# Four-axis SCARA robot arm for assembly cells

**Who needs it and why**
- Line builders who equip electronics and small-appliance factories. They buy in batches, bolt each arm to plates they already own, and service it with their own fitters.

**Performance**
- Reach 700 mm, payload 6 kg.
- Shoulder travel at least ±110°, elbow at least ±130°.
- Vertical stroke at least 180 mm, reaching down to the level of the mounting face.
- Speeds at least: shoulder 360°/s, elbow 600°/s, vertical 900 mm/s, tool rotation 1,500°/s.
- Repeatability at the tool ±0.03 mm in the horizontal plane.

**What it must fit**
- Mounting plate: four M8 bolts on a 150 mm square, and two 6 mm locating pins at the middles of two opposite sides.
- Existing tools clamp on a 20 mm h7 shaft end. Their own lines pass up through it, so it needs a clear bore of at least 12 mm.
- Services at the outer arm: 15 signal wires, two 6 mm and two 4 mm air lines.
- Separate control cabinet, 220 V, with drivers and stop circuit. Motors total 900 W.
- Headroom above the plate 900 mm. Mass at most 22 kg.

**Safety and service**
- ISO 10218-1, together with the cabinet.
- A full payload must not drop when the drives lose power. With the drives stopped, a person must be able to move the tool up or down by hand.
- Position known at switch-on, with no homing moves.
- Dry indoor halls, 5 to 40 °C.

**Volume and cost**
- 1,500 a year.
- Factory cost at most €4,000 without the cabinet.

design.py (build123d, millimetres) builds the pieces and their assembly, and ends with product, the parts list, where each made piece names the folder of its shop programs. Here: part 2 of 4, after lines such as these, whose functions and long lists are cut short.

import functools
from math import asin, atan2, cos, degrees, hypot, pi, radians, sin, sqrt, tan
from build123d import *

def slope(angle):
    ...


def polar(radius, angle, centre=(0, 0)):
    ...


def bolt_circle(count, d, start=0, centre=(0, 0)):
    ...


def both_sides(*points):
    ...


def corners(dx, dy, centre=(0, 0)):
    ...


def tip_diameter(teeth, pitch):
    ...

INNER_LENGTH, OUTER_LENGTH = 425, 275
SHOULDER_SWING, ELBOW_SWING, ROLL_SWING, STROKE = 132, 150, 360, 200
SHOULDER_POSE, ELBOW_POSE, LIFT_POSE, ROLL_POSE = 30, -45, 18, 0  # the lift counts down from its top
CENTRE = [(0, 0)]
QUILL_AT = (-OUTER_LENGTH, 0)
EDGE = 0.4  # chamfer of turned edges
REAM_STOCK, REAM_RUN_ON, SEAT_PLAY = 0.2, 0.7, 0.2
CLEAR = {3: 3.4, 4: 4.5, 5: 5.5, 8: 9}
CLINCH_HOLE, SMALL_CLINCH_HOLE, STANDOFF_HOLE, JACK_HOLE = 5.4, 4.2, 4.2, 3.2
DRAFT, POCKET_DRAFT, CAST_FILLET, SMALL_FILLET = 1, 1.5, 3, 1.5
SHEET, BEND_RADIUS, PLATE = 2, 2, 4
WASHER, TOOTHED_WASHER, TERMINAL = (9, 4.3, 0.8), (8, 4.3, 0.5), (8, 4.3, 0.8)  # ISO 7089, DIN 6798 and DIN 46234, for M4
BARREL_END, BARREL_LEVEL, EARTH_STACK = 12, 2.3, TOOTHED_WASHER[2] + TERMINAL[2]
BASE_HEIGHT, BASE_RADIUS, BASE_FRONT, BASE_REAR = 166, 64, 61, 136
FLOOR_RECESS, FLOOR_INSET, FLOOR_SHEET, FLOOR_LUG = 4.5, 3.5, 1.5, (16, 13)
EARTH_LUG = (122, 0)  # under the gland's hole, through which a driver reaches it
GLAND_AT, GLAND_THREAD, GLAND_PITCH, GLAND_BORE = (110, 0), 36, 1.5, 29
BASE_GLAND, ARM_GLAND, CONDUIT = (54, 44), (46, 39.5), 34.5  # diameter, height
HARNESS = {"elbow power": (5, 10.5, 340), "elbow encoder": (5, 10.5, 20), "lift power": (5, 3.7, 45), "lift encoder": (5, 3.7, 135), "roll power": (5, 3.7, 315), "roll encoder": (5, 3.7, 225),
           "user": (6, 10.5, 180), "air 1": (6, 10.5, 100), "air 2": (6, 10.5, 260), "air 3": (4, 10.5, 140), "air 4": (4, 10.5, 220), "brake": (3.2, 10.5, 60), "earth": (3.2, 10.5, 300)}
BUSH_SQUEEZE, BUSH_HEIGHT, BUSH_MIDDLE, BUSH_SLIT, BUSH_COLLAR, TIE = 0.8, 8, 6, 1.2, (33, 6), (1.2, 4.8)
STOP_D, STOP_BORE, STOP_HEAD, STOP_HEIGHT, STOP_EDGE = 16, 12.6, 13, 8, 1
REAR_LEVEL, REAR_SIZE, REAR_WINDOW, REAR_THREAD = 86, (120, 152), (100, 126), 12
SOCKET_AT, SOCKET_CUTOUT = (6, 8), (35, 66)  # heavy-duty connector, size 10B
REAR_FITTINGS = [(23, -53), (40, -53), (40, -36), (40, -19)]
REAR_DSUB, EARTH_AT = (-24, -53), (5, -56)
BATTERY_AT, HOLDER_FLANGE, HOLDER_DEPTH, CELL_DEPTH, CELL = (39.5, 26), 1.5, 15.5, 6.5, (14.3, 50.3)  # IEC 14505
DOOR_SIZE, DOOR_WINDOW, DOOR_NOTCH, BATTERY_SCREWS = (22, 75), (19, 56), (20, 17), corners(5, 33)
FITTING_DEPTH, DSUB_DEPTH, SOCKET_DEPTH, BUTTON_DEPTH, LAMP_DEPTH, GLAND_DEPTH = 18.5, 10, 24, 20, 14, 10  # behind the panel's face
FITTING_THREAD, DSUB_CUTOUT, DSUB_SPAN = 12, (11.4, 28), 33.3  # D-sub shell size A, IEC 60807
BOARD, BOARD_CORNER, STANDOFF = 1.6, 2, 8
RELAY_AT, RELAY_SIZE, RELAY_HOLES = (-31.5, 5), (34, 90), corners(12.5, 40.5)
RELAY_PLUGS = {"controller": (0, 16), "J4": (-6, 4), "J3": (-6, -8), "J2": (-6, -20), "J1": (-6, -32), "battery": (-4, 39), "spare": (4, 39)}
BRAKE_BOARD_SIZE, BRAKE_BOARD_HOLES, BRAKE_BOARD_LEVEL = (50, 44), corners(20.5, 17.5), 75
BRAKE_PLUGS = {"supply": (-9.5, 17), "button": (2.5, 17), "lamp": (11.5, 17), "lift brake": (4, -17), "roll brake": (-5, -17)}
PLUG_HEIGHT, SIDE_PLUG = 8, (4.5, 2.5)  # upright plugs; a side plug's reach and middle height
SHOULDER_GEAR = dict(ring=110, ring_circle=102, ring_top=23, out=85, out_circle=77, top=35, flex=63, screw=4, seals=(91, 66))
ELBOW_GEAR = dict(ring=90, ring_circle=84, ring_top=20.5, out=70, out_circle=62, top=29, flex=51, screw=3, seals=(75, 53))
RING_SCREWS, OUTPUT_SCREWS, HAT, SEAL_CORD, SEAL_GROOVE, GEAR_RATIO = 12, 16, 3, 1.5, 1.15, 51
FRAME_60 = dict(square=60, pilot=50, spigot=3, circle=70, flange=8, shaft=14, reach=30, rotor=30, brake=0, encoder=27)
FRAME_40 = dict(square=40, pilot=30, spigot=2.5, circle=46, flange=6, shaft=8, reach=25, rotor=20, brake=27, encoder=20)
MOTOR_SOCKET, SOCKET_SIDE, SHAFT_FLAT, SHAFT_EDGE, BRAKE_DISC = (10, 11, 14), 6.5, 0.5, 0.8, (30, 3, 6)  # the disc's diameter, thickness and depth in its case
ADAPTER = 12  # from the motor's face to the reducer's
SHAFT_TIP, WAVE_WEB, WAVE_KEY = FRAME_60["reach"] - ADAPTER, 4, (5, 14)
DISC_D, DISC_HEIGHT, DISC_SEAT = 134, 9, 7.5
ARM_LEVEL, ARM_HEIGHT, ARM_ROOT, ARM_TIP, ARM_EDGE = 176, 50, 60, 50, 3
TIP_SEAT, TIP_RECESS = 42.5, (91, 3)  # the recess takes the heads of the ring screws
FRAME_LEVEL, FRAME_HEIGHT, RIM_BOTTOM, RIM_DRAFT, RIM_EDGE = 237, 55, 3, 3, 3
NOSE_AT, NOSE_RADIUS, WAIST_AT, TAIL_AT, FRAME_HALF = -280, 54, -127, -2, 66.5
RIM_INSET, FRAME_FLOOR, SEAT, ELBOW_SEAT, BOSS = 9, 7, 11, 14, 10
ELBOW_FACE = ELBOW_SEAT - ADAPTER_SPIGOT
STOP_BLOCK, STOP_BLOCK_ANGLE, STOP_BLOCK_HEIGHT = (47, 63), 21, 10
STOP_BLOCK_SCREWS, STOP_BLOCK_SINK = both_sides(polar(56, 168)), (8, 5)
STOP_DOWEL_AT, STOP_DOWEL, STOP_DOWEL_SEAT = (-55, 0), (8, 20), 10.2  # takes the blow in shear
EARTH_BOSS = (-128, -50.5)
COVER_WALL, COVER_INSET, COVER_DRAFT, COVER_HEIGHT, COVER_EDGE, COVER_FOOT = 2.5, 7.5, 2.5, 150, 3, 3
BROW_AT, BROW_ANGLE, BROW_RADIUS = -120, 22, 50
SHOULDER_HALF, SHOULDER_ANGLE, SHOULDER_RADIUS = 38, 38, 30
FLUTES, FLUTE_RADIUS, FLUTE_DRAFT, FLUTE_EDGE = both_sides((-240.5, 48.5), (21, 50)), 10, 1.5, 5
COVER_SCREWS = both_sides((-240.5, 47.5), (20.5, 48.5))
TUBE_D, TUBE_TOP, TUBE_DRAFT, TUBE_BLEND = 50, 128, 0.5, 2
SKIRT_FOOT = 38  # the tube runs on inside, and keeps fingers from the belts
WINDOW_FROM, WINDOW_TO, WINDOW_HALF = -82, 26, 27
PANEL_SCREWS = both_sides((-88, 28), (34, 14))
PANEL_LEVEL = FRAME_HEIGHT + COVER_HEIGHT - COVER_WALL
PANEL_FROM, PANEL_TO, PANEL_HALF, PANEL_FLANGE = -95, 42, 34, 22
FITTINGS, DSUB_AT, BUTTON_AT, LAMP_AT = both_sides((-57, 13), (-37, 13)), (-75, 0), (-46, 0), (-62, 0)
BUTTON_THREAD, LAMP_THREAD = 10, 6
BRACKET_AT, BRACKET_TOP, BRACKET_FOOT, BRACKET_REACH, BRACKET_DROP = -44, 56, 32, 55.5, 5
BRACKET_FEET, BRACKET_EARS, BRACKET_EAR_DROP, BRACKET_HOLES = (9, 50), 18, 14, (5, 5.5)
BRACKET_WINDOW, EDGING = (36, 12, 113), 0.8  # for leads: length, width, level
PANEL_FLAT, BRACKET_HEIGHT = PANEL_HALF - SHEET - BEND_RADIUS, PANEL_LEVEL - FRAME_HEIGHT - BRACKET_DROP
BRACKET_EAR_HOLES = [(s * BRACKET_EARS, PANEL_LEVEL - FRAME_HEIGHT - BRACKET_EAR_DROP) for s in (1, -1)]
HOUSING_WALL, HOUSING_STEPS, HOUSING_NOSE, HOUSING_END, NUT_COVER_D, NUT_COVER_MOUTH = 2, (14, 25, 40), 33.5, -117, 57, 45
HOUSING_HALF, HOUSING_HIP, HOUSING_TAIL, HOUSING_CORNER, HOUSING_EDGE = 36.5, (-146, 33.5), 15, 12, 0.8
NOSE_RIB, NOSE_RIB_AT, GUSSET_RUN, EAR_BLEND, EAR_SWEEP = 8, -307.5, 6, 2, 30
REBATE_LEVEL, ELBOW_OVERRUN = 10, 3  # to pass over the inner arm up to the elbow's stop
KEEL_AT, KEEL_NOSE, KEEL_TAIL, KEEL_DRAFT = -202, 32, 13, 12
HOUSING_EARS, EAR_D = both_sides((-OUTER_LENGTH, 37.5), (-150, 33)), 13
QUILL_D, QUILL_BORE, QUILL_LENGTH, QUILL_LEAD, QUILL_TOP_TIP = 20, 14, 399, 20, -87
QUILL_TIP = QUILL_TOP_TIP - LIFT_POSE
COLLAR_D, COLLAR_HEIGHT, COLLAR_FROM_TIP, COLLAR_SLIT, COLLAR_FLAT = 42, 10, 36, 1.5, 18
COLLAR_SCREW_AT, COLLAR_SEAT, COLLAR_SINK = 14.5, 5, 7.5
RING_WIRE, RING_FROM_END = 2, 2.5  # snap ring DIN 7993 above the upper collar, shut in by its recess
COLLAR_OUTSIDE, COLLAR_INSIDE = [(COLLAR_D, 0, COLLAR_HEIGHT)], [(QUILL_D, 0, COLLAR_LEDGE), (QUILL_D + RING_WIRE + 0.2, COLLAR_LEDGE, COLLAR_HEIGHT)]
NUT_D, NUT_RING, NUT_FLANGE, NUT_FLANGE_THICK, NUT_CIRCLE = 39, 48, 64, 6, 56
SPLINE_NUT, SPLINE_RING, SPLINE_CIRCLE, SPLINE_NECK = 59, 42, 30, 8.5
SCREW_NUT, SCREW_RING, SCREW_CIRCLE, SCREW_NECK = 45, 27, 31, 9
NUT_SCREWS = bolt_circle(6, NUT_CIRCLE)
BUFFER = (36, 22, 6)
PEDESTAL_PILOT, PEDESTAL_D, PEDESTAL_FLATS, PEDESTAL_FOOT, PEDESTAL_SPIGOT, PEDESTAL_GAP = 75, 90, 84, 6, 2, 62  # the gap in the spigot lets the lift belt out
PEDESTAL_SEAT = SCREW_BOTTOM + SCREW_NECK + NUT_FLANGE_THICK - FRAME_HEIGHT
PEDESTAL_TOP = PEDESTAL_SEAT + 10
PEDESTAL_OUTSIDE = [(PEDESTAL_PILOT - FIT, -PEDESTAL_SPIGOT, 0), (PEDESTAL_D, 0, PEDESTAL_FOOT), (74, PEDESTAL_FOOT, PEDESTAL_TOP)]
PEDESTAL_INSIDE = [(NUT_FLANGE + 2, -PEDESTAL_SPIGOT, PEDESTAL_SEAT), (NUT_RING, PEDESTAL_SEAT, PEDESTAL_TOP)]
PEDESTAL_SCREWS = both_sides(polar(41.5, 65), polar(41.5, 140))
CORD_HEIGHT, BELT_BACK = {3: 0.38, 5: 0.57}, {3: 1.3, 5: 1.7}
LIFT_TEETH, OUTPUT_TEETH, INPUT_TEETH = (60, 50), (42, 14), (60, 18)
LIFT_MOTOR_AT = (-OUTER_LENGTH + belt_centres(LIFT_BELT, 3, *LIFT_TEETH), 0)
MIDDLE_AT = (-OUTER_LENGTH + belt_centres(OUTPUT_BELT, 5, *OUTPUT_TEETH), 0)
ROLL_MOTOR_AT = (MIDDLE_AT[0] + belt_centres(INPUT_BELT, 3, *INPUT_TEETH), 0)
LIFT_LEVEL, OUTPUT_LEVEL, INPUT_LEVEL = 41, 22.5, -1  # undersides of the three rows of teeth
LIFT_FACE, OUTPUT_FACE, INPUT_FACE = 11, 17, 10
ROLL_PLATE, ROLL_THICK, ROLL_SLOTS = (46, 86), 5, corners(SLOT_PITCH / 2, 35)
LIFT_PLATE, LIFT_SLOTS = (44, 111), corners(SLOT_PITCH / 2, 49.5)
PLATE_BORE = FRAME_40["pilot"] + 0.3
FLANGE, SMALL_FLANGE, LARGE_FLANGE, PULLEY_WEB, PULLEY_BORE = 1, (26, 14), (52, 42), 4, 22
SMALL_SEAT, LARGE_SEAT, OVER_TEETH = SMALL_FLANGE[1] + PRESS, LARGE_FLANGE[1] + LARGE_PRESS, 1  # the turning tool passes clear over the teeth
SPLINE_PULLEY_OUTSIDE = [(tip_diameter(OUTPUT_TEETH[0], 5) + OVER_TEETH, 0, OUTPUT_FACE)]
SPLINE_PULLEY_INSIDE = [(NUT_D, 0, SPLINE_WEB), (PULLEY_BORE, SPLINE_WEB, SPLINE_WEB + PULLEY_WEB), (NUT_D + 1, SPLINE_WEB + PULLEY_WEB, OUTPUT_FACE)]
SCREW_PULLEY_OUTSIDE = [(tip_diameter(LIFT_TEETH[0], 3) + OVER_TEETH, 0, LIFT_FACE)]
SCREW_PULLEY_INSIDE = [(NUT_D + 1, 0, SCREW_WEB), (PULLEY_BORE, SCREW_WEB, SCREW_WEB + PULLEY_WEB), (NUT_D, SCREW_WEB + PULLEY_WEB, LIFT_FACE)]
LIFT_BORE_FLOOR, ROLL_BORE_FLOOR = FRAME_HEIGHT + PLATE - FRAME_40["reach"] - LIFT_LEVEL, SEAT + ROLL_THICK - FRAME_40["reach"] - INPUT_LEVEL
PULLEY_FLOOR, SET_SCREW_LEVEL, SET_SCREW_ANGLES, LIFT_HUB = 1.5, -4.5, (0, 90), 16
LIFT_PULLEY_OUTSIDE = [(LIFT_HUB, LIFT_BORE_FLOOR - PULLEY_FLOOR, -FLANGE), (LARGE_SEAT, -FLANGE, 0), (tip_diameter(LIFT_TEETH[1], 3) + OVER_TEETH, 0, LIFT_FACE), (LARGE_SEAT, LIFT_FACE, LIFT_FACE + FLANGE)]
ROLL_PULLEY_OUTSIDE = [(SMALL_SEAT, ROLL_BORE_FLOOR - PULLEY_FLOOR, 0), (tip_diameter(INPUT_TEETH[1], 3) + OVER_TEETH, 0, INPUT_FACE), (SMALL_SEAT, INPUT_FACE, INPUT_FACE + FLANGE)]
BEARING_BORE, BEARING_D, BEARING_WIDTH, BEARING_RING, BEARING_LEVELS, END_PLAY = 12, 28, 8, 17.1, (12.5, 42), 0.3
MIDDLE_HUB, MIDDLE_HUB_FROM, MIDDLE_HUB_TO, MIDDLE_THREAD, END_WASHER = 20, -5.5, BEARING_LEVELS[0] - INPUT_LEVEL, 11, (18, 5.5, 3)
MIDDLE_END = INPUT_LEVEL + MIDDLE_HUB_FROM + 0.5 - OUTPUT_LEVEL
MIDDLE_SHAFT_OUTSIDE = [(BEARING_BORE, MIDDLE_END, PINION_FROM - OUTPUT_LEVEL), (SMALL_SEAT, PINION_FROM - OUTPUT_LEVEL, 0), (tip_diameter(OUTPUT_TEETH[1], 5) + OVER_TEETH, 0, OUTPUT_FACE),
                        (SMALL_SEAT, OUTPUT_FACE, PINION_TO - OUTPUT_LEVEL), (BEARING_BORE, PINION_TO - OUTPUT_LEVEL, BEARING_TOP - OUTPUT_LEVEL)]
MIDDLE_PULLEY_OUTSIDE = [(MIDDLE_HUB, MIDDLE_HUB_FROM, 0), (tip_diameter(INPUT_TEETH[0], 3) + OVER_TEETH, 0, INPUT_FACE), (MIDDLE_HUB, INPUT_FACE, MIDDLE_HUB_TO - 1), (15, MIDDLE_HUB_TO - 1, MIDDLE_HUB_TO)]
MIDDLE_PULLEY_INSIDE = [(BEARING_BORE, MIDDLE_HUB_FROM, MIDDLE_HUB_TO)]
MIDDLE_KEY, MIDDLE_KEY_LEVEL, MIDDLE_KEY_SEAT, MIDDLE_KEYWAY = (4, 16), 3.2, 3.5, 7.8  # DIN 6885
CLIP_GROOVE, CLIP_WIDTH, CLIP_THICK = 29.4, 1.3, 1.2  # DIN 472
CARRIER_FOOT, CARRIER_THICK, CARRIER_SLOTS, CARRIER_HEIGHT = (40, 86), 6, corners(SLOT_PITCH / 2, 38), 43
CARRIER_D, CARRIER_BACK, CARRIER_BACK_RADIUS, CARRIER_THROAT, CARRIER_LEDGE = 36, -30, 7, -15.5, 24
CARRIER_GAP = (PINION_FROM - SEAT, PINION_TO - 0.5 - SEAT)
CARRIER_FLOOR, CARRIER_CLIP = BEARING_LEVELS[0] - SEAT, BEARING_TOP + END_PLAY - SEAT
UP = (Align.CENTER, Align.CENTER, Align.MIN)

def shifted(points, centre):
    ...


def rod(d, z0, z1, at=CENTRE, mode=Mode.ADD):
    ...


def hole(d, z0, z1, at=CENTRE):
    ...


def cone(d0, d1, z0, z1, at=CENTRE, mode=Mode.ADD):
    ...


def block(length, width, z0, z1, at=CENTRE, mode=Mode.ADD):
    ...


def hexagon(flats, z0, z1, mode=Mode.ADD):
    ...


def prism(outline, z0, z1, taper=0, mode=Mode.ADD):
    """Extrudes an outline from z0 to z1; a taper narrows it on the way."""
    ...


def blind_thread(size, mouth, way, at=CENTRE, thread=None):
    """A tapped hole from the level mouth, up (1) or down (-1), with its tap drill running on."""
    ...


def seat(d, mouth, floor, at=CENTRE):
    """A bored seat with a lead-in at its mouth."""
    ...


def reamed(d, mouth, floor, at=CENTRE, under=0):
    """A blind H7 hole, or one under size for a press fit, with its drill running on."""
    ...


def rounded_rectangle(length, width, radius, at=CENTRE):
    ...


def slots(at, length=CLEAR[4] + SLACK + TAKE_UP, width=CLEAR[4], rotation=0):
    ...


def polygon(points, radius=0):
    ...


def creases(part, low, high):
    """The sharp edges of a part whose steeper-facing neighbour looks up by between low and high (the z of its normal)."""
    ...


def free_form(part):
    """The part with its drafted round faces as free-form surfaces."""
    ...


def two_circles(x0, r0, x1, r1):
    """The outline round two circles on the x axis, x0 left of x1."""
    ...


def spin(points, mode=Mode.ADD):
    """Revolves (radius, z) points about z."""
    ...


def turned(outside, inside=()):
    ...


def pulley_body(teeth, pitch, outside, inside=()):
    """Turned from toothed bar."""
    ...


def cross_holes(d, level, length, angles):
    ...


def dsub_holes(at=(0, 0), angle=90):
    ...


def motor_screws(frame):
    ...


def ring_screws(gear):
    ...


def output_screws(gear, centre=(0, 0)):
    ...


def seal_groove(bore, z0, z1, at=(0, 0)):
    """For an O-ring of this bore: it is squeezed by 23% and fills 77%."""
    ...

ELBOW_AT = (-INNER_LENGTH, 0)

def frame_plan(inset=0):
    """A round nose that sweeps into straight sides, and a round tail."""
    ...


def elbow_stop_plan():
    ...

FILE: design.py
def make_elbow_stop():
    with BuildPart() as stop:
        prism(elbow_stop_plan(), 0, STOP_BLOCK_HEIGHT)
        hole(CLEAR[4], 0, STOP_BLOCK_HEIGHT, STOP_BLOCK_SCREWS)
        hole(STOP_BLOCK_SINK[0], 0, STOP_BLOCK_SINK[1], STOP_BLOCK_SCREWS)
        seat(STOP_DOWEL[0], 0, STOP_BLOCK_HEIGHT, [STOP_DOWEL_AT])
    return stop.part


# ---------------------------------------------------------------- cover: z from its foot
def cover_profile(wall):
    """Seen from the side: flat on top, and falling to the nose."""
    top, brow, nose = COVER_HEIGHT - wall, BROW_AT + wall * slope(BROW_ANGLE / 2), NOSE_AT - 2 * NOSE_RADIUS
    with BuildSketch() as profile:
        add(polygon([(nose, -1), (2 * FRAME_HALF, -1), (2 * FRAME_HALF, top), (brow, top), (nose, top - (brow - nose) * slope(BROW_ANGLE))]))
        fillet(profile.vertices().group_by(Axis.Y)[-1].sort_by(Axis.X)[0], BROW_RADIUS - wall)
    return Plane.XZ * profile.sketch


def cover_section(wall):
    """Seen from the nose: the sides lean in toward the top."""
    half = SHOULDER_HALF - wall / cos(radians(SHOULDER_ANGLE))
    side = [(half + (COVER_HEIGHT - z) * slope(SHOULDER_ANGLE), z) for z in (-1, COVER_HEIGHT + 10)]
    return Plane.YZ * polygon(side + [(-y, z) for y, z in side[::-1]])


@functools.cache
def cover_body(wall=0):
    """The cover's outside, or with a wall the room in it."""
    tube, flute, top = TUBE_D - 2 * wall, 2 * (FLUTE_RADIUS + wall), COVER_HEIGHT + 2
    with BuildPart() as body:
        prism(frame_plan(COVER_INSET + wall), 0, top, COVER_DRAFT)
        extrude(cover_profile(wall), 2 * FRAME_HALF, both=True, mode=Mode.INTERSECT)
        extrude(cover_section(wall), 2 * OUTER_LENGTH, both=True, mode=Mode.INTERSECT)
        fillet(creases(body.part, 0, 0.7), SHOULDER_RADIUS - wall)
        cone(flute, flute + 2 * top * slope(FLUTE_DRAFT), 0, top, FLUTES, Mode.SUBTRACT)
        fillet(creases(body.part, -0.5, 0.7), FLUTE_EDGE - wall)
        fillet(creases(body.part, 0.8, 1), max(COVER_EDGE - wall, 1))
        add(free_form(body.part), mode=Mode.REPLACE)
        if wall:
            cone(TUBE_D + 0.2, TUBE_D + 0.2 + 2 * (TUBE_TOP - SKIRT_FOOT) * slope(TUBE_DRAFT), SKIRT_FOOT, TUBE_TOP, [QUILL_AT], Mode.SUBTRACT)
        cone(tube + 2 * TUBE_TOP * slope(TUBE_DRAFT), tube, 0, TUBE_TOP, [QUILL_AT])
        if not wall:
            fillet([e for e in creases(body.part, 0.8, 0.99)], TUBE_BLEND)
            prism(frame_plan(COVER_INSET + 0.2), 0, COVER_FOOT, COVER_DRAFT)  # the flutes' floors
    return body.part


def cover_window():
    return rounded_rectangle(WINDOW_TO - WINDOW_FROM, 2 * WINDOW_HALF, 4, [((WINDOW_FROM + WINDOW_TO) / 2, 0)])


def cover_openings():
    """Window and screw holes, which the cavity's steel forms."""
    with BuildPart() as openings:
        prism(cover_window(), COVER_HEIGHT - COVER_WALL, COVER_HEIGHT)
        rod(CLEAR[4], COVER_HEIGHT - COVER_WALL, COVER_HEIGHT, PANEL_SCREWS)
        rod(CLEAR[4] + 0.5, 0, COVER_FOOT, COVER_SCREWS)
    return openings.part


def make_cover():
    with BuildPart() as cover:
        add(cover_body())
        add(cover_body(COVER_WALL), mode=Mode.SUBTRACT)
        add(cover_openings(), mode=Mode.SUBTRACT)
    return cover.part


# ---------------------------------------------------------------- lower housing: z from its rim, downward negative
def housing_plan(wall):
    """A round nose with a rib, straight flanks and a narrow tail; the ears blend into them."""
    side = [(-OUTER_LENGTH - wall, HOUSING_HALF), HOUSING_HIP, (HOUSING_END, HOUSING_TAIL)]
    (front, _), (rear, _), ear, hip = *HOUSING_EARS[::2], EAR_D / 2 + 0.25 - wall, HOUSING_HIP[1]

    def blend(radius, *near):
        fillet([plan.vertices().sort_by_distance((x, y, 0))[0] for x, y in both_sides(*near)], radius)

    with BuildSketch() as plan:
        add(polygon(side + [(x, -y) for x, y in side[::-1]]))
        if wall:
            offset(amount=-wall)
        fillet(plan.vertices().group_by(Axis.X)[-1], HOUSING_CORNER - wall)
        for radius, at in ((HOUSING_NOSE - wall, [QUILL_AT]), (NOSE_RIB / 2 - wall, [(NOSE_RIB_AT, 0)]), (ear, HOUSING_EARS)):
            with Locations(*at):
                Circle(radius)
        blend(EAR_SWEEP + wall, (front + ear, HOUSING_HALF))
        if not wall:
            blend(EAR_BLEND, (NOSE_RIB_AT, NOSE_RIB / 2), (front - ear, HOUSING_NOSE), (rear - ear, hip), (rear + ear, hip))
    return plan.sketch


def ear_pockets():
    with BuildPart() as pockets:
        cone(EAR_D - 2 * HOUSING_WALL, EAR_D - 2 * HOUSING_WALL - 0.3, -HOUSING_STEPS[0], -COVER_FOOT, HOUSING_EARS)
        rod(CLEAR[4], -COVER_FOOT, 0, HOUSING_EARS)
    return pockets.part


@functools.cache
def housing_body(wall=0):
    """The lower housing's outside, or with a wall the room in it."""
    first, second, third = [wall - step for step in HOUSING_STEPS]
    cup = NUT_COVER_D - 2 * wall
    with BuildPart() as body:
        prism(housing_plan(wall), 0, first)
        draft([face for face in body.faces() if abs(face.normal_at().Z) < 0.1], Plane.XY, -DRAFT)
        if wall:
            cone(EAR_D - 0.6, EAR_D, 0, first, HOUSING_EARS, Mode.SUBTRACT)
        else:
            fillet(body.faces().sort_by(Axis.Z)[0].edges(), HOUSING_EDGE)
        for side in (1, -1):
            folded = Rot(0, 0, side * (180 - ELBOW_SWING - ELBOW_OVERRUN)) * rounded_rectangle(2 * OUTER_LENGTH, 2 * (ARM_TIP + wall), 1)
            prism(folded, first, wall - REBATE_LEVEL, 2 * DRAFT, Mode.SUBTRACT)
        prism(two_circles(-OUTER_LENGTH, KEEL_NOSE - wall, KEEL_AT, KEEL_TAIL - wall), first, second, KEEL_DRAFT)
        if not wall:
            fillet(body.faces().sort_by(Axis.Z)[0].edges(), HOUSING_EDGE)
            gusset = [Wire.make_circle(NOSE_RIB / 2 - inset, Plane((x, 0, z))) for inset, x, z in ((1.2, NOSE_RIB_AT, first), (1.8, NOSE_RIB_AT + GUSSET_RUN, second + 1))]
            add(Solid.make_loft(gusset))  # the rib runs out down the keel
        cone(cup + 0.3, cup, second, third, [QUILL_AT])
        if wall:
            rod(NUT_COVER_MOUTH, third, third - wall, [QUILL_AT])
    return body.part


def make_lower_housing():
    with BuildPart() as housing:
        add(housing_body())
        add(housing_body(HOUSING_WALL), mode=Mode.SUBTRACT)
        add(ear_pockets(), mode=Mode.SUBTRACT)
    return housing.part


# ---------------------------------------------------------------- user panel and its brackets
def user_panel_plan():
    """The flat top, with a relief at each end of its two flanges."""
    side = [(PANEL_FROM, PANEL_HALF), (BRACKET_AT - BRACKET_TOP / 2 - SHEET, PANEL_HALF), (BRACKET_AT - BRACKET_TOP / 2 - SHEET, PANEL_FLAT - 1), (BRACKET_AT - BRACKET_TOP / 2, PANEL_FLAT - 1), (BRACKET_AT - BRACKET_TOP / 2, PANEL_FLAT),
            (BRACKET_AT + BRACKET_TOP / 2, PANEL_FLAT), (BRACKET_AT + BRACKET_TOP / 2, PANEL_FLAT - 1), (PANEL_TO - 9, PANEL_FLAT - 1), (PANEL_TO, PANEL_FLAT - 10)]
    return side + [(x, -y) for x, y in side[::-1]]


def bent_section(corner, ways, legs):
    """A sheet bent square at an outer corner, its legs running the two ways."""
    (x, y), (i, j), (a, b) = corner, ways, legs
    with BuildSketch() as section:
        add(polygon([(x, y), (x + i * a, y), (x + i * a, y + j * SHEET), (x + i * SHEET, y + j * SHEET), (x + i * SHEET, y + j * b), (x, y + j * b)]))
        fillet(section.vertices().sort_by_distance((x, y, 0))[0], BEND_RADIUS + SHEET)
        fillet(section.vertices().sort_by_distance((x + i * SHEET, y + j * SHEET, 0))[0], BEND_RADIUS)
    return section.sketch


def user_panel_face():
    with BuildSketch() as face:
        add(polygon(user_panel_plan()))
        add(rounded_rectangle(*DSUB_CUTOUT, 2, [DSUB_AT]), mode=Mode.SUBTRACT)
        for d, points in ((GLAND_THREAD + 0.5, CENTRE), (FITTING_THREAD + 0.5, FITTINGS), (BUTTON_THREAD + 0.3, [BUTTON_AT]), (LAMP_THREAD + 0.3, [LAMP_AT]), (CLINCH_HOLE, PANEL_SCREWS), (JACK_HOLE, dsub_holes(DSUB_AT))):
            with Locations(*points):
                Circle(d / 2, mode=Mode.SUBTRACT)
    return face.sketch


def make_user_panel():
    with BuildPart() as panel:
        prism(user_panel_face(), -SHEET, 0)
        for side in (1, -1):
            extrude(Plane.YZ.offset(BRACKET_AT) * bent_section((side * PANEL_HALF, 0), (-side, -1), (2 * (SHEET + BEND_RADIUS), PANEL_FLANGE)), BRACKET_TOP / 2, both=True)
        with Locations(*[Pos(BRACKET_AT + s * BRACKET_EARS, 0, -BRACKET_EAR_DROP) * Rot(90, 0, 0) for s in (1, -1)]):
            Cylinder(CLINCH_HOLE / 2, 2 * PANEL_HALF, mode=Mode.SUBTRACT)
    return panel.part


def bracket_face():
    """The bracket's upright leg, (x, z): narrow at the foot, where the lift motor's plate passes."""
    side = [(BRACKET_FOOT / 2, 0), (BRACKET_FOOT / 2, 15), (BRACKET_TOP / 2, 45), (BRACKET_TOP / 2, BRACKET_HEIGHT)]
    return side + [(-x, z) for x, z in side[::-1]]


def bracket_window():
    length, width, level = BRACKET_WINDOW
    return slots([(0, level)], length, width)


def make_panel_bracket():
    with BuildPart() as bracket:
        extrude(Plane.YZ * bent_section((0, 0), (1, 1), (BRACKET_REACH - PANEL_HALF, BRACKET_HEIGHT)), BRACKET_TOP / 2, both=True)
        extrude(Plane.XZ * polygon(bracket_face()), BRACKET_REACH, both=True, mode=Mode.INTERSECT)
        hole(BRACKET_HOLES[0], 0, SHEET, [(s * BRACKET_FEET[0], BRACKET_FEET[1] - PANEL_HALF) for s in (1, -1)])
        for d, points in ((BRACKET_HOLES[1], BRACKET_EAR_HOLES), (STANDOFF_HOLE, shifted(BRAKE_BOARD_HOLES, (0, BRAKE_BOARD_LEVEL)))):
            with Locations(*[Pos(x, 0, z) * Rot(90, 0, 0) for x, z in points]):
                Cylinder(d / 2, 2 * SHEET, mode=Mode.SUBTRACT)
        extrude(Plane.XZ * bracket_window(), SHEET, both=True, mode=Mode.SUBTRACT)
    return bracket.part


# ================================================================ lift and roll drives
def make_pedestal():
    with BuildPart() as pedestal:
        turned(PEDESTAL_OUTSIDE, PEDESTAL_INSIDE)
        block(2 * PEDESTAL_D, PEDESTAL_FLATS, -PEDESTAL_SPIGOT, PEDESTAL_TOP, mode=Mode.INTERSECT)
        block(PEDESTAL_D / 2, PEDESTAL_GAP, -PEDESTAL_SPIGOT, 0, [(PEDESTAL_D / 4, 0)], Mode.SUBTRACT)
        hole(CLEAR[4], 0, PEDESTAL_FOOT, PEDESTAL_SCREWS)
        hole(4, PEDESTAL_SEAT, PEDESTAL_TOP, NUT_SCREWS)
    return pedestal.part


def make_spline_pulley():
    with BuildPart() as pulley:
        pulley_body(OUTPUT_TEETH[0], 5, SPLINE_PULLEY_OUTSIDE, SPLINE_PULLEY_INSIDE)
        hole(CLEAR[4], 0, OUTPUT_FACE, bolt_circle(6, SPLINE_CIRCLE))
    return pulley.part


def make_screw_pulley():
    with BuildPart() as pulley:
        pulley_body(LIFT_TEETH[0], 3, SCREW_PULLEY_OUTSIDE, SCREW_PULLEY_INSIDE)
        hole(CLEAR[4], 0, LIFT_FACE, bolt_circle(6, SCREW_CIRCLE))
    return pulley.part


def make_lift_motor_pulley():
    with BuildPart() as pulley:
        pulley_body(LIFT_TEETH[1], 3, LIFT_PULLEY_OUTSIDE)
        reamed(FRAME_40["shaft"], LIFT_FACE + FLANGE, LIFT_BORE_FLOOR + REAM_RUN_ON)
        cross_holes(3, SET_SCREW_LEVEL, LIFT_HUB, SET_SCREW_ANGLES)
    return pulley.part


def make_roll_motor_pulley():
    with BuildPart() as pulley:
        pulley_body(INPUT_TEETH[1], 3, ROLL_PULLEY_OUTSIDE)
        reamed(FRAME_40["shaft"], INPUT_FACE + FLANGE, ROLL_BORE_FLOOR + REAM_RUN_ON)
        cross_holes(3, SET_SCREW_LEVEL, SMALL_SEAT, SET_SCREW_ANGLES)
    return pulley.part


def make_small_flange():
    with BuildPart() as flange:
        rod(SMALL_FLANGE[0], 0, FLANGE)
        hole(SMALL_FLANGE[1], 0, FLANGE)
    return flange.part


def make_large_flange():
    with BuildPart() as flange:
        rod(LARGE_FLANGE[0], 0, FLANGE)
        hole(LARGE_FLANGE[1], 0, FLANGE)
    return flange.part


def key_outline(key, play=0):
    return slots(CENTRE, key[1] + play, key[0], 90)


def key_seat(key, floor, level):
    """A round-ended seat in a shaft along z, open toward +x."""
    extrude(Plane.YZ.offset(floor) * Pos(0, level) * key_outline(key, SEAT_PLAY), key[0], dir=(1, 0, 0), mode=Mode.SUBTRACT)


def make_middle_shaft():
    with BuildPart() as shaft:
        pulley_body(OUTPUT_TEETH[1], 5, MIDDLE_SHAFT_OUTSIDE)
        blind_thread(5, MIDDLE_END, 1, thread=MIDDLE_THREAD)
        key_seat(MIDDLE_KEY, MIDDLE_KEY_SEAT, MIDDLE_KEY_LEVEL - OUTPUT_LEVEL)
    return shaft.part


def make_middle_pulley():
    with BuildPart() as pulley:
        pulley_body(INPUT_TEETH[0], 3, MIDDLE_PULLEY_OUTSIDE, MIDDLE_PULLEY_INSIDE)
        block(MIDDLE_KEYWAY, MIDDLE_KEY[0], MIDDLE_HUB_FROM, MIDDLE_HUB_TO, [(MIDDLE_KEYWAY / 2, 0)], Mode.SUBTRACT)
    return pulley.part


def carrier_foot():
    length, width = CARRIER_FOOT
    side = [(CARRIER_BACK - 1, 10), (-length / 2, width / 2), (length / 2, width / 2)]
    return polygon(side + [(x, -y) for x, y in side[::-1]], 4)


def carrier_tower():
    return two_circles(CARRIER_BACK + CARRIER_BACK_RADIUS, CARRIER_BACK_RADIUS, 0, CARRIER_D / 2)


def make_bearing_carrier():
    with BuildPart() as carrier:
        prism(carrier_foot(), 0, CARRIER_THICK)
        prism(carrier_tower(), CARRIER_THICK, CARRIER_HEIGHT)
        block(CARRIER_D, 2 * CARRIER_D, *CARRIER_GAP, [(CARRIER_THROAT + CARRIER_D / 2, 0)], Mode.SUBTRACT)
        seat(BEARING_D, CARRIER_HEIGHT, CARRIER_GAP[1])
        hole(BEARING_D, CARRIER_FLOOR, CARRIER_GAP[0])
        hole(CARRIER_LEDGE, 0, CARRIER_FLOOR)
        hole(CLIP_GROOVE, CARRIER_CLIP, CARRIER_CLIP + CLIP_WIDTH)
        prism(slots(CARRIER_SLOTS), 0, CARRIER_THICK, mode=Mode.SUBTRACT)
    return carrier.part


def motor_plate(size, thickness, slot_places):
    prism(rounded_rectangle(*size, 4), 0, thickness)
    prism(slots(slot_places), 0, thickness, mode=Mode.SUBTRACT)
    hole(PLATE_BORE, 0, thickness)
    hole(4, 0, thickness, motor_screws(FRAME_40))


def make_roll_motor_plate():
    with BuildPart() as plate:
        motor_plate(ROLL_PLATE, ROLL_THICK, ROLL_SLOTS)
    return plate.part


def make_lift_motor_plate():
    with BuildPart() as plate:
        motor_plate(LIFT_PLATE, PLATE, LIFT_SLOTS)
    return plate.part


def make_stop_collar():
    level, out = COLLAR_HEIGHT / 2, COLLAR_D / 2
    with BuildPart() as collar:
        turned(COLLAR_OUTSIDE, COLLAR_INSIDE)
        block(out, COLLAR_SLIT, 0, COLLAR_HEIGHT, [(out / 2, 0)], Mode.SUBTRACT)
        block(COLLAR_D, out, 0, COLLAR_HEIGHT, [(0, COLLAR_FLAT + out / 2)], Mode.SUBTRACT)
        for d, start, turn in ((4, 0, 90), (CLEAR[4], 0, -90), (COLLAR_SINK, COLLAR_SEAT, -90)):
            with Locations(Pos(COLLAR_SCREW_AT, start, level) * Rot(turn, 0, 0)):
                Cylinder(d / 2, out, align=UP, mode=Mode.SUBTRACT)
    return collar.part


def make_quill_buffer():
    with BuildPart() as buffer:
        rod(BUFFER[0], 0, BUFFER[2])
        hole(BUFFER[1], 0, BUFFER[2])
    return buffer.part


def make_harness_bush():
    """Slit from its rim to every hole, it goes round a harness that has its plugs on. The four middle leads share one opening, reached through the user cable's hole.
    The gland's bore and a tie round the collar squeeze it onto the leads, and the collar bears on the gland's end, so that no pull reaches a plug."""
    d, collar = BUSH_COLLAR
    with BuildPart() as bush:
        cone(GLAND_BORE + BUSH_SQUEEZE + 0.2, GLAND_BORE + BUSH_SQUEEZE - 0.2, 0, BUSH_HEIGHT)
        rod(d, -collar, 0)
        hole(BUSH_MIDDLE, -collar, BUSH_HEIGHT)
        for name, (size, radius, angle) in HARNESS.items():
            hole(size, -collar, BUSH_HEIGHT, [polar(radius, angle)])
            if radius > BUSH_MIDDLE:
                start = 0 if name == "user" else radius
                prism(slots([polar((start + d) / 2, angle)], d - start, BUSH_SLIT, angle), -collar, BUSH_HEIGHT, mode=Mode.SUBTRACT)
    return bush.part


def bare_board(size, holes):
    prism(rounded_rectangle(*size, BOARD_CORNER), 0, BOARD)
    hole(3.2, 0, BOARD, holes)


def make_relay_board():
    with BuildPart() as board:
        bare_board(RELAY_SIZE, RELAY_HOLES)
    return board.part


def make_brake_board():
    with BuildPart() as board:
        bare_board(BRAKE_BOARD_SIZE, BRAKE_BOARD_HOLES)
    return board.part


# ================================================================ bought parts, to their catalogue sizes
def motor_case(frame, length, flange=0):
    """The square case, fluted at its corners behind the flange for the screws and their key."""
    prism(rounded_rectangle(frame["square"], frame["square"], frame["square"] / 10), -length, 0)
    for angle in (45, 135, 225, 315):
        prism(slots([polar(frame["circle"] / 2 + 5, angle)], 19, 9, angle), -length, -flange, mode=Mode.SUBTRACT)


def make_stator(frame, length):
    """A servo motor's flange and case; z = 0 is its mounting face, and the shaft points to +z."""
    with BuildPart() as stator:
        motor_case(frame, length, frame["flange"])
        rod(frame["pilot"] - 0.02, 0, frame["spigot"])
        block(*MOTOR_SOCKET[:2], -length, MOTOR_SOCKET[2] - length, [((frame["square"] + MOTOR_SOCKET[0]) / 2, SOCKET_SIDE)])
        hole(CLEAR[4], -frame["flange"], 0, motor_screws(frame))
        hole(frame["shaft"] + 0.06, -length, frame["spigot"])
        hole(frame["rotor"] + 1, 16 - length, -frame["flange"] - 12)
    return stator.part

def make_rotor(frame, length):
    radius, tip = frame["shaft"] / 2 - 0.005, frame["reach"]
    with BuildPart() as rotor:
        turned([(2 * radius, -length - frame["brake"] - 12, 16.05 - length), (frame["rotor"], 16.05 - length, -frame["flange"] - 12.05), (2 * radius, -frame["flange"] - 12.05, tip)])
        spin([(radius - SHAFT_EDGE, tip), (radius + 1, tip), (radius + 1, tip - SHAFT_EDGE - 1)], Mode.SUBTRACT)
        if frame is FRAME_60:
            key_seat(WAVE_KEY, frame["shaft"] / 2 - 3, tip - 1 - WAVE_KEY[1] / 2)
            hole(4, tip - 12, tip)
        else:
            block(2, frame["shaft"], frame["spigot"] + 2, tip, [(frame["shaft"] / 2 - SHAFT_FLAT + 1, 0)], Mode.SUBTRACT)
    return rotor.part


def make_brake(frame):
    """The holding brake that the motor's maker builds in between case and encoder; z = 0 is the case's tail."""
    (d, thick, depth), length = BRAKE_DISC, frame["brake"]
    with BuildPart() as brake:
        motor_case(frame, length)
        block(*MOTOR_SOCKET[:2], -length, MOTOR_SOCKET[2] - length, [((frame["square"] + MOTOR_SOCKET[0]) / 2, -SOCKET_SIDE)])
        hole(frame["shaft"] + 2, -length, 0)
        hole(d + 2, -depth - thick - 0.15, 0.15 - depth)
    return brake.part


def make_brake_disc(frame):
    d, thick, depth = BRAKE_DISC
    with BuildPart() as disc:
        rod(d, -depth - thick, -depth)
        hole(frame["shaft"] - 0.01, -depth - thick, -depth)
    return disc.part


def make_encoder(frame):
    side, length = frame["square"], frame["encoder"]
    with BuildPart() as encoder:
        rod(side - 4, -length, 0)
        fillet(encoder.edges().sort_by(Axis.Z)[0], 3)
        block(MOTOR_SOCKET[0] + 8, MOTOR_SOCKET[1], 4 - length, 4 - length + MOTOR_SOCKET[2], [((side + MOTOR_SOCKET[0]) / 2 - 4, -SOCKET_SIDE)])
        hole(frame["shaft"] + 0.5, -13, 0)
    return encoder.part


def raceway(gear, play):
    """The crossed rollers' track between the two bearing rings."""
    radius, middle = gear["out"] / 2 + 1.5 + play, (HAT + gear["ring_top"]) / 2
    return [(radius, middle - 4), (radius - 4, middle), (radius, middle + 4), (radius, gear["ring_top"])]


def make_flexspline(gear):
    """z = 0 is the hat's seating face."""
    rim, brim, cup, top = gear["ring"] / 2 - 0.01, gear["seals"][0] / 2 - 1.5, gear["flex"] / 2, gear["top"] - 1
    with BuildPart() as flexspline:
        spin([(brim, 0), (rim - EDGE, 0), (rim, EDGE), (rim, HAT), (brim, HAT), (brim, 1.8), (cup, 1.8), (cup, top), (cup - 0.8, top), (cup - 0.8, 1), (brim, 1)])
        hole(CLEAR[gear["screw"]], 0, HAT, ring_screws(gear))
    return flexspline.part


def make_outer_ring(gear):
    rim, track = gear["ring"] / 2 - 0.01, raceway(gear, 0.025)
    with BuildPart() as ring:
        spin([(track[0][0], HAT), *track, (rim - EDGE, gear["ring_top"]), (rim, gear["ring_top"] - EDGE), (rim, HAT)])
        hole(CLEAR[gear["screw"]], HAT, gear["ring_top"], ring_screws(gear))
    return ring.part


def make_inner_ring(gear):
    bore, track = gear["flex"] / 2 + 1, raceway(gear, -0.025)
    with BuildPart() as ring:
        spin([(bore, HAT + 1), (track[0][0], HAT + 1), *track, (bore, gear["ring_top"])])
    return ring.part


def make_circular_spline(gear):
    with BuildPart() as spline:
        turned([(gear["out"] - 0.02, gear["ring_top"], gear["top"])], [(gear["flex"] + 0.1, gear["ring_top"], gear["top"])])
        if gear is SHOULDER_GEAR:
            seal_groove(gear["seals"][1], gear["top"] - SEAL_GROOVE, gear["top"])
        hole(gear["screw"], gear["ring_top"], gear["top"], output_screws(gear))
    return spline.part


def make_wave_generator(gear):
    top, web = gear["top"] - 1, SHAFT_TIP + WAVE_WEB
    with BuildPart() as generator:
        turned([(26, 2, gear["ring_top"]), (gear["flex"] - 1.7, gear["ring_top"], top)], [(FRAME_60["shaft"], 2, SHAFT_TIP), (CLEAR[4], SHAFT_TIP, web), (18, web, top)])
        block(9.3, WAVE_KEY[0], 2, SHAFT_TIP, [(9.3 / 2, 0)], Mode.SUBTRACT)
        seal_groove(gear["flex"] - 11, top - 2, top)  # the gap between the flexible bearing's rings
    return generator.part


def make_o_ring(bore):
    with BuildPart() as ring:
        Torus((bore + SEAL_CORD) / 2, SEAL_CORD / 2)
    return ring.part


def make_key(key):
    with BuildPart() as piece:
        extrude(Plane.YZ * key_outline(key), key[0], dir=(1, 0, 0))
    return piece.part


def make_quill():
    # the ball grooves of screw and spline are left out
    with BuildPart() as quill:
        turned([(QUILL_D - 0.01, 0, QUILL_LENGTH)], [(QUILL_BORE, 0, QUILL_LENGTH)])
        block(2, QUILL_D, 10, 20, [(QUILL_D / 2, 0)], Mode.SUBTRACT)  # flat for the tool's clamp
        with Locations(Pos(0, -QUILL_D / 2, 15) * Rot(-90, 0, 0)):
            Cone(1.5, 0, 1.5, align=UP, mode=Mode.SUBTRACT)  # dimple that clocks the tool
        with Locations((0, 0, QUILL_LENGTH - RING_FROM_END)):
            Torus(QUILL_D / 2 + 0.09, RING_WIRE / 2 + 0.1, mode=Mode.SUBTRACT)
    return quill.part


def make_snap_ring():
    with BuildPart() as ring:
        Torus(QUILL_D / 2, RING_WIRE / 2)
        block(QUILL_D, 3, -RING_WIRE, RING_WIRE, [(QUILL_D / 2, 0)], Mode.SUBTRACT)
    return ring.part


def make_nut(length, ring, neck, circle):
    """The turning part of a quill nut; z = 0 is the end that takes the pulley."""
    with BuildPart() as nut:
        turned([(NUT_D - 0.02, 0, neck + 6), (NUT_D + 4, neck + 6, neck + ring - 6), (NUT_D - 0.02, neck + ring - 6, length)], [(QUILL_D + 0.04, 0, length)])
        hole(4, 0, 8, bolt_circle(6, circle))
    return nut.part


def make_nut_bearing(ring):
    """The flanged outer ring of a quill nut; z = 0 is the flange's free face."""
    with BuildPart() as bearing:
        turned([(NUT_FLANGE, 0, NUT_FLANGE_THICK), (NUT_RING - 0.02, NUT_FLANGE_THICK, ring)], [(NUT_D + 0.5, 0, 5.97), (NUT_D + 4.06, 5.97, ring - 5.97), (NUT_D + 0.5, ring - 5.97, ring)])
        hole(CLEAR[4], 0, NUT_FLANGE_THICK, NUT_SCREWS)
    return bearing.part


def make_belt(span, teeth, pitch, width):
    # the belt's back without its teeth, from the large pulley at the origin to the small one on +x
    large, small = [tip_diameter(count, pitch) / 2 + 0.01 for count in teeth]
    with BuildPart() as belt:
        prism(two_circles(0, large + BELT_BACK[pitch], span, small + BELT_BACK[pitch]), 0, width)
        prism(two_circles(0, large, span, small), 0, width, mode=Mode.SUBTRACT)
    return belt.part


def make_dowel(d, length):
    with BuildPart() as dowel:
        rod(d, 0, length)
        chamfer(dowel.edges().filter_by(GeomType.CIRCLE), d / 10)
    return dowel.part


def make_cable_tie():
    (thick, width), d = TIE, BUSH_COLLAR[0]
    with BuildPart() as tie:
        rod(d + 2 * thick, -width / 2, width / 2)
        block(5, 6, -width / 2, width / 2, [(d / 2 + 2.5, 0)])
        hole(d, -width / 2, width / 2)
    return tie.part


def make_tube(d, bore, length):
    with BuildPart() as tube:
        rod(d, 0, length)
        hole(bore, 0, length)
    return tube.part


def make_bearing_ring(outer):
    with BuildPart() as ring:
        turned(*(([(BEARING_D, 0, BEARING_WIDTH)], [(BEARING_RING + 0.1, 0, BEARING_WIDTH)]) if outer else ([(BEARING_RING, 0, BEARING_WIDTH)], [(BEARING_BORE, 0, BEARING_WIDTH)])))
    return ring.part


def make_circlip():
    with BuildPart() as clip:
        rod(CLIP_GROOVE, 0, CLIP_THICK)
        hole(CARRIER_LEDGE, 0, CLIP_THICK)
        block(10, 6, 0, CLIP_THICK, [(CLIP_GROOVE / 2, 0)], Mode.SUBTRACT)
    return clip.part


def make_base_gland():
    d, height = BASE_GLAND
    with BuildPart() as gland:
        rod(d, 0, height)
        fillet(gland.edges().sort_by(Axis.Z)[-1], 5)
        rod(GLAND_THREAD, -GLAND_DEPTH, 0)
        hole(GLAND_BORE, -GLAND_DEPTH, height)
        hole(CONDUIT + 0.2, height - 20, height)
    return gland.part


def make_arm_gland():
    d, height = ARM_GLAND
    with BuildPart() as gland:
        hexagon(41, 0, 17.5)
        rod(d, 0, 17.5, mode=Mode.INTERSECT)
        rod(d, 17.5, height)
        rod(GLAND_THREAD, -GLAND_DEPTH, 0)
        hole(GLAND_BORE, -GLAND_DEPTH, height)
        hole(CONDUIT + 0.2, height - 20, height)
    return gland.part


def make_lock_nut(thread, flats, height):
    with BuildPart() as nut:
        hexagon(flats, 0, height)
        hole(thread, 0, height)
    return nut.part


def make_air_fitting(tube):
    with BuildPart() as fitting:
        turned([(11, -FITTING_DEPTH, -16.5), (tube + 2, -16.5, -14), (FITTING_THREAD, -14, 10), (tube + 3.5, 10, 13.5), (12, 13.5, 16)])
        hexagon(14, 0, 4)
        hole(tube, -FITTING_DEPTH, 16)
    return fitting.part


def make_dsub():
    with BuildPart() as socket:
        prism(rounded_rectangle(12.5, 39.2, 1), 0, 1)
        prism(polygon([(-3.9, -12.3), (3.9, -11), (3.9, 11), (-3.9, 12.3)], 2), 1, 6)
        prism(rounded_rectangle(DSUB_CUTOUT[0] - 0.6, DSUB_CUTOUT[1] - 0.6, 2), -DSUB_DEPTH, 0)
        hole(3.1, 0, 1, dsub_holes())
        hole(1.1, 2, 6, [(-1.4, 2.74 * (k - 3.5)) for k in range(8)] + [(1.4, 2.74 * (k - 3)) for k in range(7)])
    return socket.part


def make_jack_screw():
    with BuildPart() as screw:
        hexagon(4.75, 0, 4.5)
        rod(3, -8, 0)
        hole(2.5, 1, 4.5)
    return screw.part


def make_button():
    with BuildPart() as button:
        turned([(9, -BUTTON_DEPTH, -9), (BUTTON_THREAD, -9, 0), (12.5, 0, 3), (10, 3, 11)])
    return button.part


def make_lamp():
    with BuildPart() as lamp:
        turned([(LAMP_THREAD, -LAMP_DEPTH, 0), (8, 0, 1.5), (5, 1.5, 4)])
    return lamp.part


def make_connector():
    with BuildPart() as connector:
        prism(rounded_rectangle(43.4, 93, 4), 0, 4)
        prism(rounded_rectangle(43.4, 73, 4), 4, 27)
        prism(rounded_rectangle(36, 66, 2), 14, 27, mode=Mode.SUBTRACT)
        prism(rounded_rectangle(33, 64, 2), -SOCKET_DEPTH, 24)
        hole(2.4, 19, 24, [(4.6 * (i - 2.5), 7 * (j - 3)) for i in range(6) for j in range(7)])
        hole(CLEAR[4], 0, 4, corners(16, 41.5))
    return connector.part


def make_battery_holder():
    """Hangs in the panel's window by its flange, open to the outside; z = 0 is the panel's face."""
    with BuildPart() as holder:
        prism(rounded_rectangle(*DOOR_SIZE, 3), 0, HOLDER_FLANGE)
        prism(rounded_rectangle(*[side - 0.6 for side in DOOR_WINDOW], 1), -HOLDER_DEPTH, 0)
        with Locations(Pos(0, 0, -CELL_DEPTH) * Rot(90, 0, 0)):
            Cylinder(CELL[0] / 2, CELL[1], mode=Mode.SUBTRACT)
        block(CELL[0] - 0.9, CELL[1], -CELL_DEPTH, HOLDER_FLANGE, mode=Mode.SUBTRACT)  # between the lips that clip the cell
        block(CELL[0] + 2, 20, -CELL_DEPTH - 3, HOLDER_FLANGE, mode=Mode.SUBTRACT)  # room to prise it out
        hole(CLEAR[3], 0, HOLDER_FLANGE, BATTERY_SCREWS)
    return holder.part


def make_cell():
    with BuildPart() as cell:
        turned([(CELL[0], 0, CELL[1] - 1.2), (5.1, CELL[1] - 1.2, CELL[1])])
    return cell.part


def make_ring_terminal():
    d, bore, thick = TERMINAL
    with BuildPart() as terminal:
        rod(d, 0, thick)
        block(BARREL_END, 3.6, 0, thick, [(BARREL_END / 2, 0)])
        with Locations(Pos(BARREL_END, 0, BARREL_LEVEL) * Rot(0, -90, 0)):
            Cylinder(2.1, 5, align=UP)
        hole(bore, 0, thick)
    return terminal.part


def make_edging(length, width):
    """A U-strip round a window in the sheet, which lies from z = 0 to its thickness."""
    with BuildPart() as edging:
        prism(slots(CENTRE, length + 3, width + 3), -EDGING, SHEET + EDGING)
        prism(slots(CENTRE, length + 3, width + 3), 0, SHEET, mode=Mode.SUBTRACT)
        prism(slots(CENTRE, length, width), 0, SHEET)
        prism(slots(CENTRE, length - 2 * EDGING, width - 2 * EDGING), -EDGING, SHEET + EDGING, mode=Mode.SUBTRACT)
        block(1, width, -EDGING, SHEET + EDGING, [(0, width / 2)], Mode.SUBTRACT)  # where its ends meet
    return edging.part


def shank(d, length):
    return [(0, -length), (0.38 * d, -length), (d / 2, 0.12 * d - length), (d / 2, 0)]


def make_cap_screw(d, length):
    head, key = {3: (5.5, 2.5), 4: (7, 3), 5: (8.5, 4), 8: (STOP_HEAD, 6)}[d]
    with BuildPart() as screw:
        spin(shank(d, length) + [(head / 2, 0), (head / 2, 0.9 * d), (head / 2 - 0.1 * d, d), (0, d)])
        hexagon(key, 0.45 * d, d, Mode.SUBTRACT)
    return screw.part


def make_button_screw(d, length):
    radius, height = 0.95 * d, 0.55 * d
    with BuildPart() as screw:
        with BuildSketch(Plane.XZ):
            with BuildLine():
                stem = Polyline((0.39 * d, height), (0, height), *shank(d, length), (radius, 0), (radius, 0.15 * height))
                RadiusArc(stem @ 1, stem @ 0, -1.1 * d)
            make_face()
        revolve(axis=Axis.Z)
        hexagon((d + 1) / 2, 0.4 * height, height, Mode.SUBTRACT)
    return screw.part


def make_set_screw(d, length):
    with BuildPart() as screw:
        spin(shank(d, length) + [(0, 0)])
        hexagon(d / 2, -0.4 * d, 0, Mode.SUBTRACT)
    return screw.part


def make_clinch_nut(size):
    body, height, neck = {3: (6.3, 1.5, SMALL_CLINCH_HOLE), 4: (7.9, 2, CLINCH_HOLE)}[size]
    with BuildPart() as nut:
        rod(body, 0, height)
        rod(neck, -0.9, 0)
        hole(size, -0.9, height)
    return nut.part


# ================================================================ places
FLIP = Rot(180, 0, 0)
ARM = Rot(0, 0, SHOULDER_POSE) * Pos(0, 0, ARM_LEVEL)
FRAME = Rot(0, 0, SHOULDER_POSE) * Pos(*ELBOW_AT, FRAME_LEVEL) * Rot(0, 0, ELBOW_POSE)
SHOULDER_RING = Pos(0, 0, BASE_HEIGHT + DISC_SEAT)
SHOULDER_OUTPUT = SHOULDER_RING * Rot(0, 0, SHOULDER_POSE)
SHOULDER_SERVO = SHOULDER_RING * Pos(0, 0, -ADAPTER)
ELBOW_RING = FRAME * Pos(0, 0, ELBOW_FACE) * FLIP
ELBOW_OUTPUT = ARM * Pos(*ELBOW_AT, TIP_SEAT + ELBOW_GEAR["top"]) * FLIP
ELBOW_SERVO = ELBOW_RING * Pos(0, 0, -ADAPTER)
NOSE = FRAME * Pos(*QUILL_AT, 0)
QUILL = NOSE * Pos(0, 0, QUILL_TIP) * Rot(0, 0, ROLL_POSE)
LOWER_COLLAR = QUILL * Pos(0, 0, COLLAR_FROM_TIP) * Rot(0, 0, -140)
UPPER_COLLAR = QUILL * Pos(0, 0, QUILL_LENGTH - COLLAR_HEIGHT) * Rot(0, 0, -110)
MIDDLE, LIFT, ROLL = [FRAME * Pos(*at, 0) for at in (MIDDLE_AT, LIFT_MOTOR_AT, ROLL_MOTOR_AT)]
LIFT_SERVO = LIFT * Pos(0, 0, FRAME_HEIGHT + PLATE) * FLIP * Rot(0, 0, -90)
ROLL_SERVO = ROLL * Pos(0, 0, SEAT + ROLL_THICK) * FLIP * Rot(0, 0, 180)
ROLL_PULLEY = ROLL * Pos(0, 0, INPUT_LEVEL) * Rot(0, 0, 180)
LIFT_PULLEY = LIFT * Pos(0, 0, LIFT_LEVEL) * Rot(0, 0, 90)
PANEL = FRAME * Pos(0, 0, PANEL_LEVEL)
BRACKETS = [FRAME * Pos(BRACKET_AT, 0, FRAME_HEIGHT) * Rot(0, 0, turn) * Pos(0, PANEL_HALF, 0) for turn in (0, 180)]
OUTWARD = Rot(0, 0, 180) * Rot(90, 0, 0)  # z out of a bracket's leg, y up
BRAKE_BOARD = BRACKETS[0] * Pos(0, STANDOFF, BRAKE_BOARD_LEVEL) * OUTWARD
REAR = Location(Plane.YZ) * Pos(0, REAR_LEVEL, BASE_REAR)
INWARD = Rot(0, 180, 0)
RELAY_BOARD = REAR * Pos(*RELAY_AT, SHEET - STANDOFF) * INWARD
BATTERY = REAR * Pos(*BATTERY_AT, SHEET)
DOOR = BATTERY * Pos(0, 0, HOLDER_FLANGE)
DSUBS = [REAR * Pos(*REAR_DSUB, SHEET) * Rot(0, 0, 90), PANEL * Pos(*DSUB_AT, 0)]
EARTHS = [REAR * Pos(*EARTH_AT, -2) * FLIP * Rot(0, 0, -90), Pos(*EARTH_LUG, FLOOR_LUG[1]) * Rot(0, 0, 180), FRAME * Pos(*EARTH_BOSS, FRAME_HEIGHT) * Rot(0, 0, 170)]  # rear panel, base, outer arm
AIR = [[REAR * Pos(*at, SHEET) for at in REAR_FITTINGS[k:k + 2]] + [PANEL * Pos(*at, 0) for at in FITTINGS[k:k + 2]] for k in (0, 2)]  # for 6 and for 4 mm tube


def spots(place, points, z, turn=Location()):
    return [place * Pos(x, y, z) * turn for x, y in points]


def set_screws(pulley):
    return [pulley * Pos(0, 0, SET_SCREW_LEVEL) * Rot(0, 0, angle) * Rot(0, 90, 0) * Pos(0, 0, FRAME_40["shaft"] / 2 - flat + 4) for angle, flat in zip(SET_SCREW_ANGLES, (SHAFT_FLAT, 0))]


# ================================================================ cable ways
def point(place, x=0, y=0, z=0):
    return [round(v, 3) for v in (place * Pos(x, y, z)).position]


def heading(place, x, y, z):
    return [round(v, 5) for v in ((place * Pos(x, y, z)).position - place.position).normalized()]


def via(body, place, at, way):
    return [body, point(place, *at), heading(place, *way)]


WORLD, UPWARD, DOWNWARD, FORWARD, BACKWARD, SIDEWAYS = Location(), (0, 0, 1), (0, 0, -1), (-1, 0, 0), (1, 0, 0), (0, -1, 0)
ARCH_BEARING = degrees(atan2(FRAME.position.Y - GLAND_AT[1], FRAME.position.X - GLAND_AT[0]))
ARCH = Pos(*GLAND_AT, 0) * Rot(0, 0, ARCH_BEARING)  # x runs from one gland to the other
ARCH_SPAN = hypot(FRAME.position.X - GLAND_AT[0], FRAME.position.Y - GLAND_AT[1])
# the conduit's middle line: body, distance from the base's gland, height, lean from the vertical
ARCH_LINE = [("base", 0, BASE_HEIGHT + BASE_GLAND[1] - 18, 0), ("base", 13, 500, 5), ("inner arm", 88, 668, 47), ("inner arm", 280, 737, 90), ("inner arm", 468, 648, 138), ("outer arm", ARCH_SPAN, FRAME_LEVEL + PANEL_LEVEL + ARM_GLAND[1], 180)]
BUSHES = [ARCH * Pos(0, 0, BASE_HEIGHT - GLAND_DEPTH) * Rot(0, 0, 180 + ARCH_BEARING - SHOULDER_POSE - ELBOW_POSE), PANEL * Pos(0, 0, -GLAND_DEPTH)]
TIES = [Pos(*GLAND_AT, BASE_HEIGHT - GLAND_DEPTH - BUSH_COLLAR[1] / 2) * Rot(0, 0, 180), BUSHES[1] * Pos(0, 0, -BUSH_COLLAR[1] / 2)]


def arch(across=0, aside=0):
    return [via(body, ARCH, (u - across * cos(radians(lean)), aside, z + across * sin(radians(lean))), (sin(radians(lean)), 0, cos(radians(lean)))) for body, u, z, lean in ARCH_LINE]


def through_conduit(lead):
    """From under the base's bush to under the arm's."""
    (_, radius, angle), below = HARNESS[lead], GLAND_DEPTH + BUSH_COLLAR[1]
    across, aside = polar(radius, angle + SHOULDER_POSE + ELBOW_POSE - ARCH_BEARING)
    return [via("base", ARCH, (-across, aside, BASE_HEIGHT - below), UPWARD), *arch(across, aside), via("outer arm", PANEL, (*polar(radius, angle), -below), DOWNWARD)]


def in_arm(*steps):
    return [via("outer arm", FRAME, at, way) for at, way in steps]


def from_rear(place, at, bend, lean=0):
    """Off a terminal on the rear panel, and round toward the gland."""
    x, y, z = point(place, *at)
    return [via("base", WORLD, (x, y, z), FORWARD), via("base", WORLD, (x - bend, y - lean * bend / 3, z + bend), (0, -lean, 1))]


def motor_plug(body, servo, frame, length, socket, way):
    """Where a cable that runs this way meets a motor's power, brake or encoder socket."""
    tail = length + {"power": 0, "brake": frame["brake"], "encoder": frame["brake"] + frame["encoder"] - 4}[socket]
    middle = ((frame["square"] + MOTOR_SOCKET[0]) / 2, SOCKET_SIDE if socket == "power" else -SOCKET_SIDE, MOTOR_SOCKET[2] / 2 - tail)
    return [via(body, servo, [at - step * size / 2 for at, step, size in zip(middle, way, MOTOR_SOCKET)], way)]


def socket_pin(x, y):
    return (SOCKET_AT[0] + x, SOCKET_AT[1] + y, SHEET - SOCKET_DEPTH)


def relay_plug(name, along=0):
    x, y = RELAY_PLUGS[name]
    return (x + along, y, BOARD + PLUG_HEIGHT)


def side_plug(name, way):
    x, y = BRAKE_PLUGS[name]
    return [via("outer arm", BRAKE_BOARD, (x, y + (SIDE_PLUG[0] if y > 0 else -SIDE_PLUG[0]), BOARD + SIDE_PLUG[1]), (0, way, 0))]


def through_window(x, side=1):
    return in_arm(((x, side * (PANEL_HALF + 1), FRAME_HEIGHT + BRACKET_WINDOW[2]), (0, side, -0.2)))


def terminal_end(body, k):
    return [via(body, EARTHS[k], (BARREL_END, 0, TOOTHED_WASHER[2] + BARREL_LEVEL), FORWARD)]


def cable(d, colour, *parts):
    return {"d": d, "finish": colour, "through": [step for part in parts for step in part]}
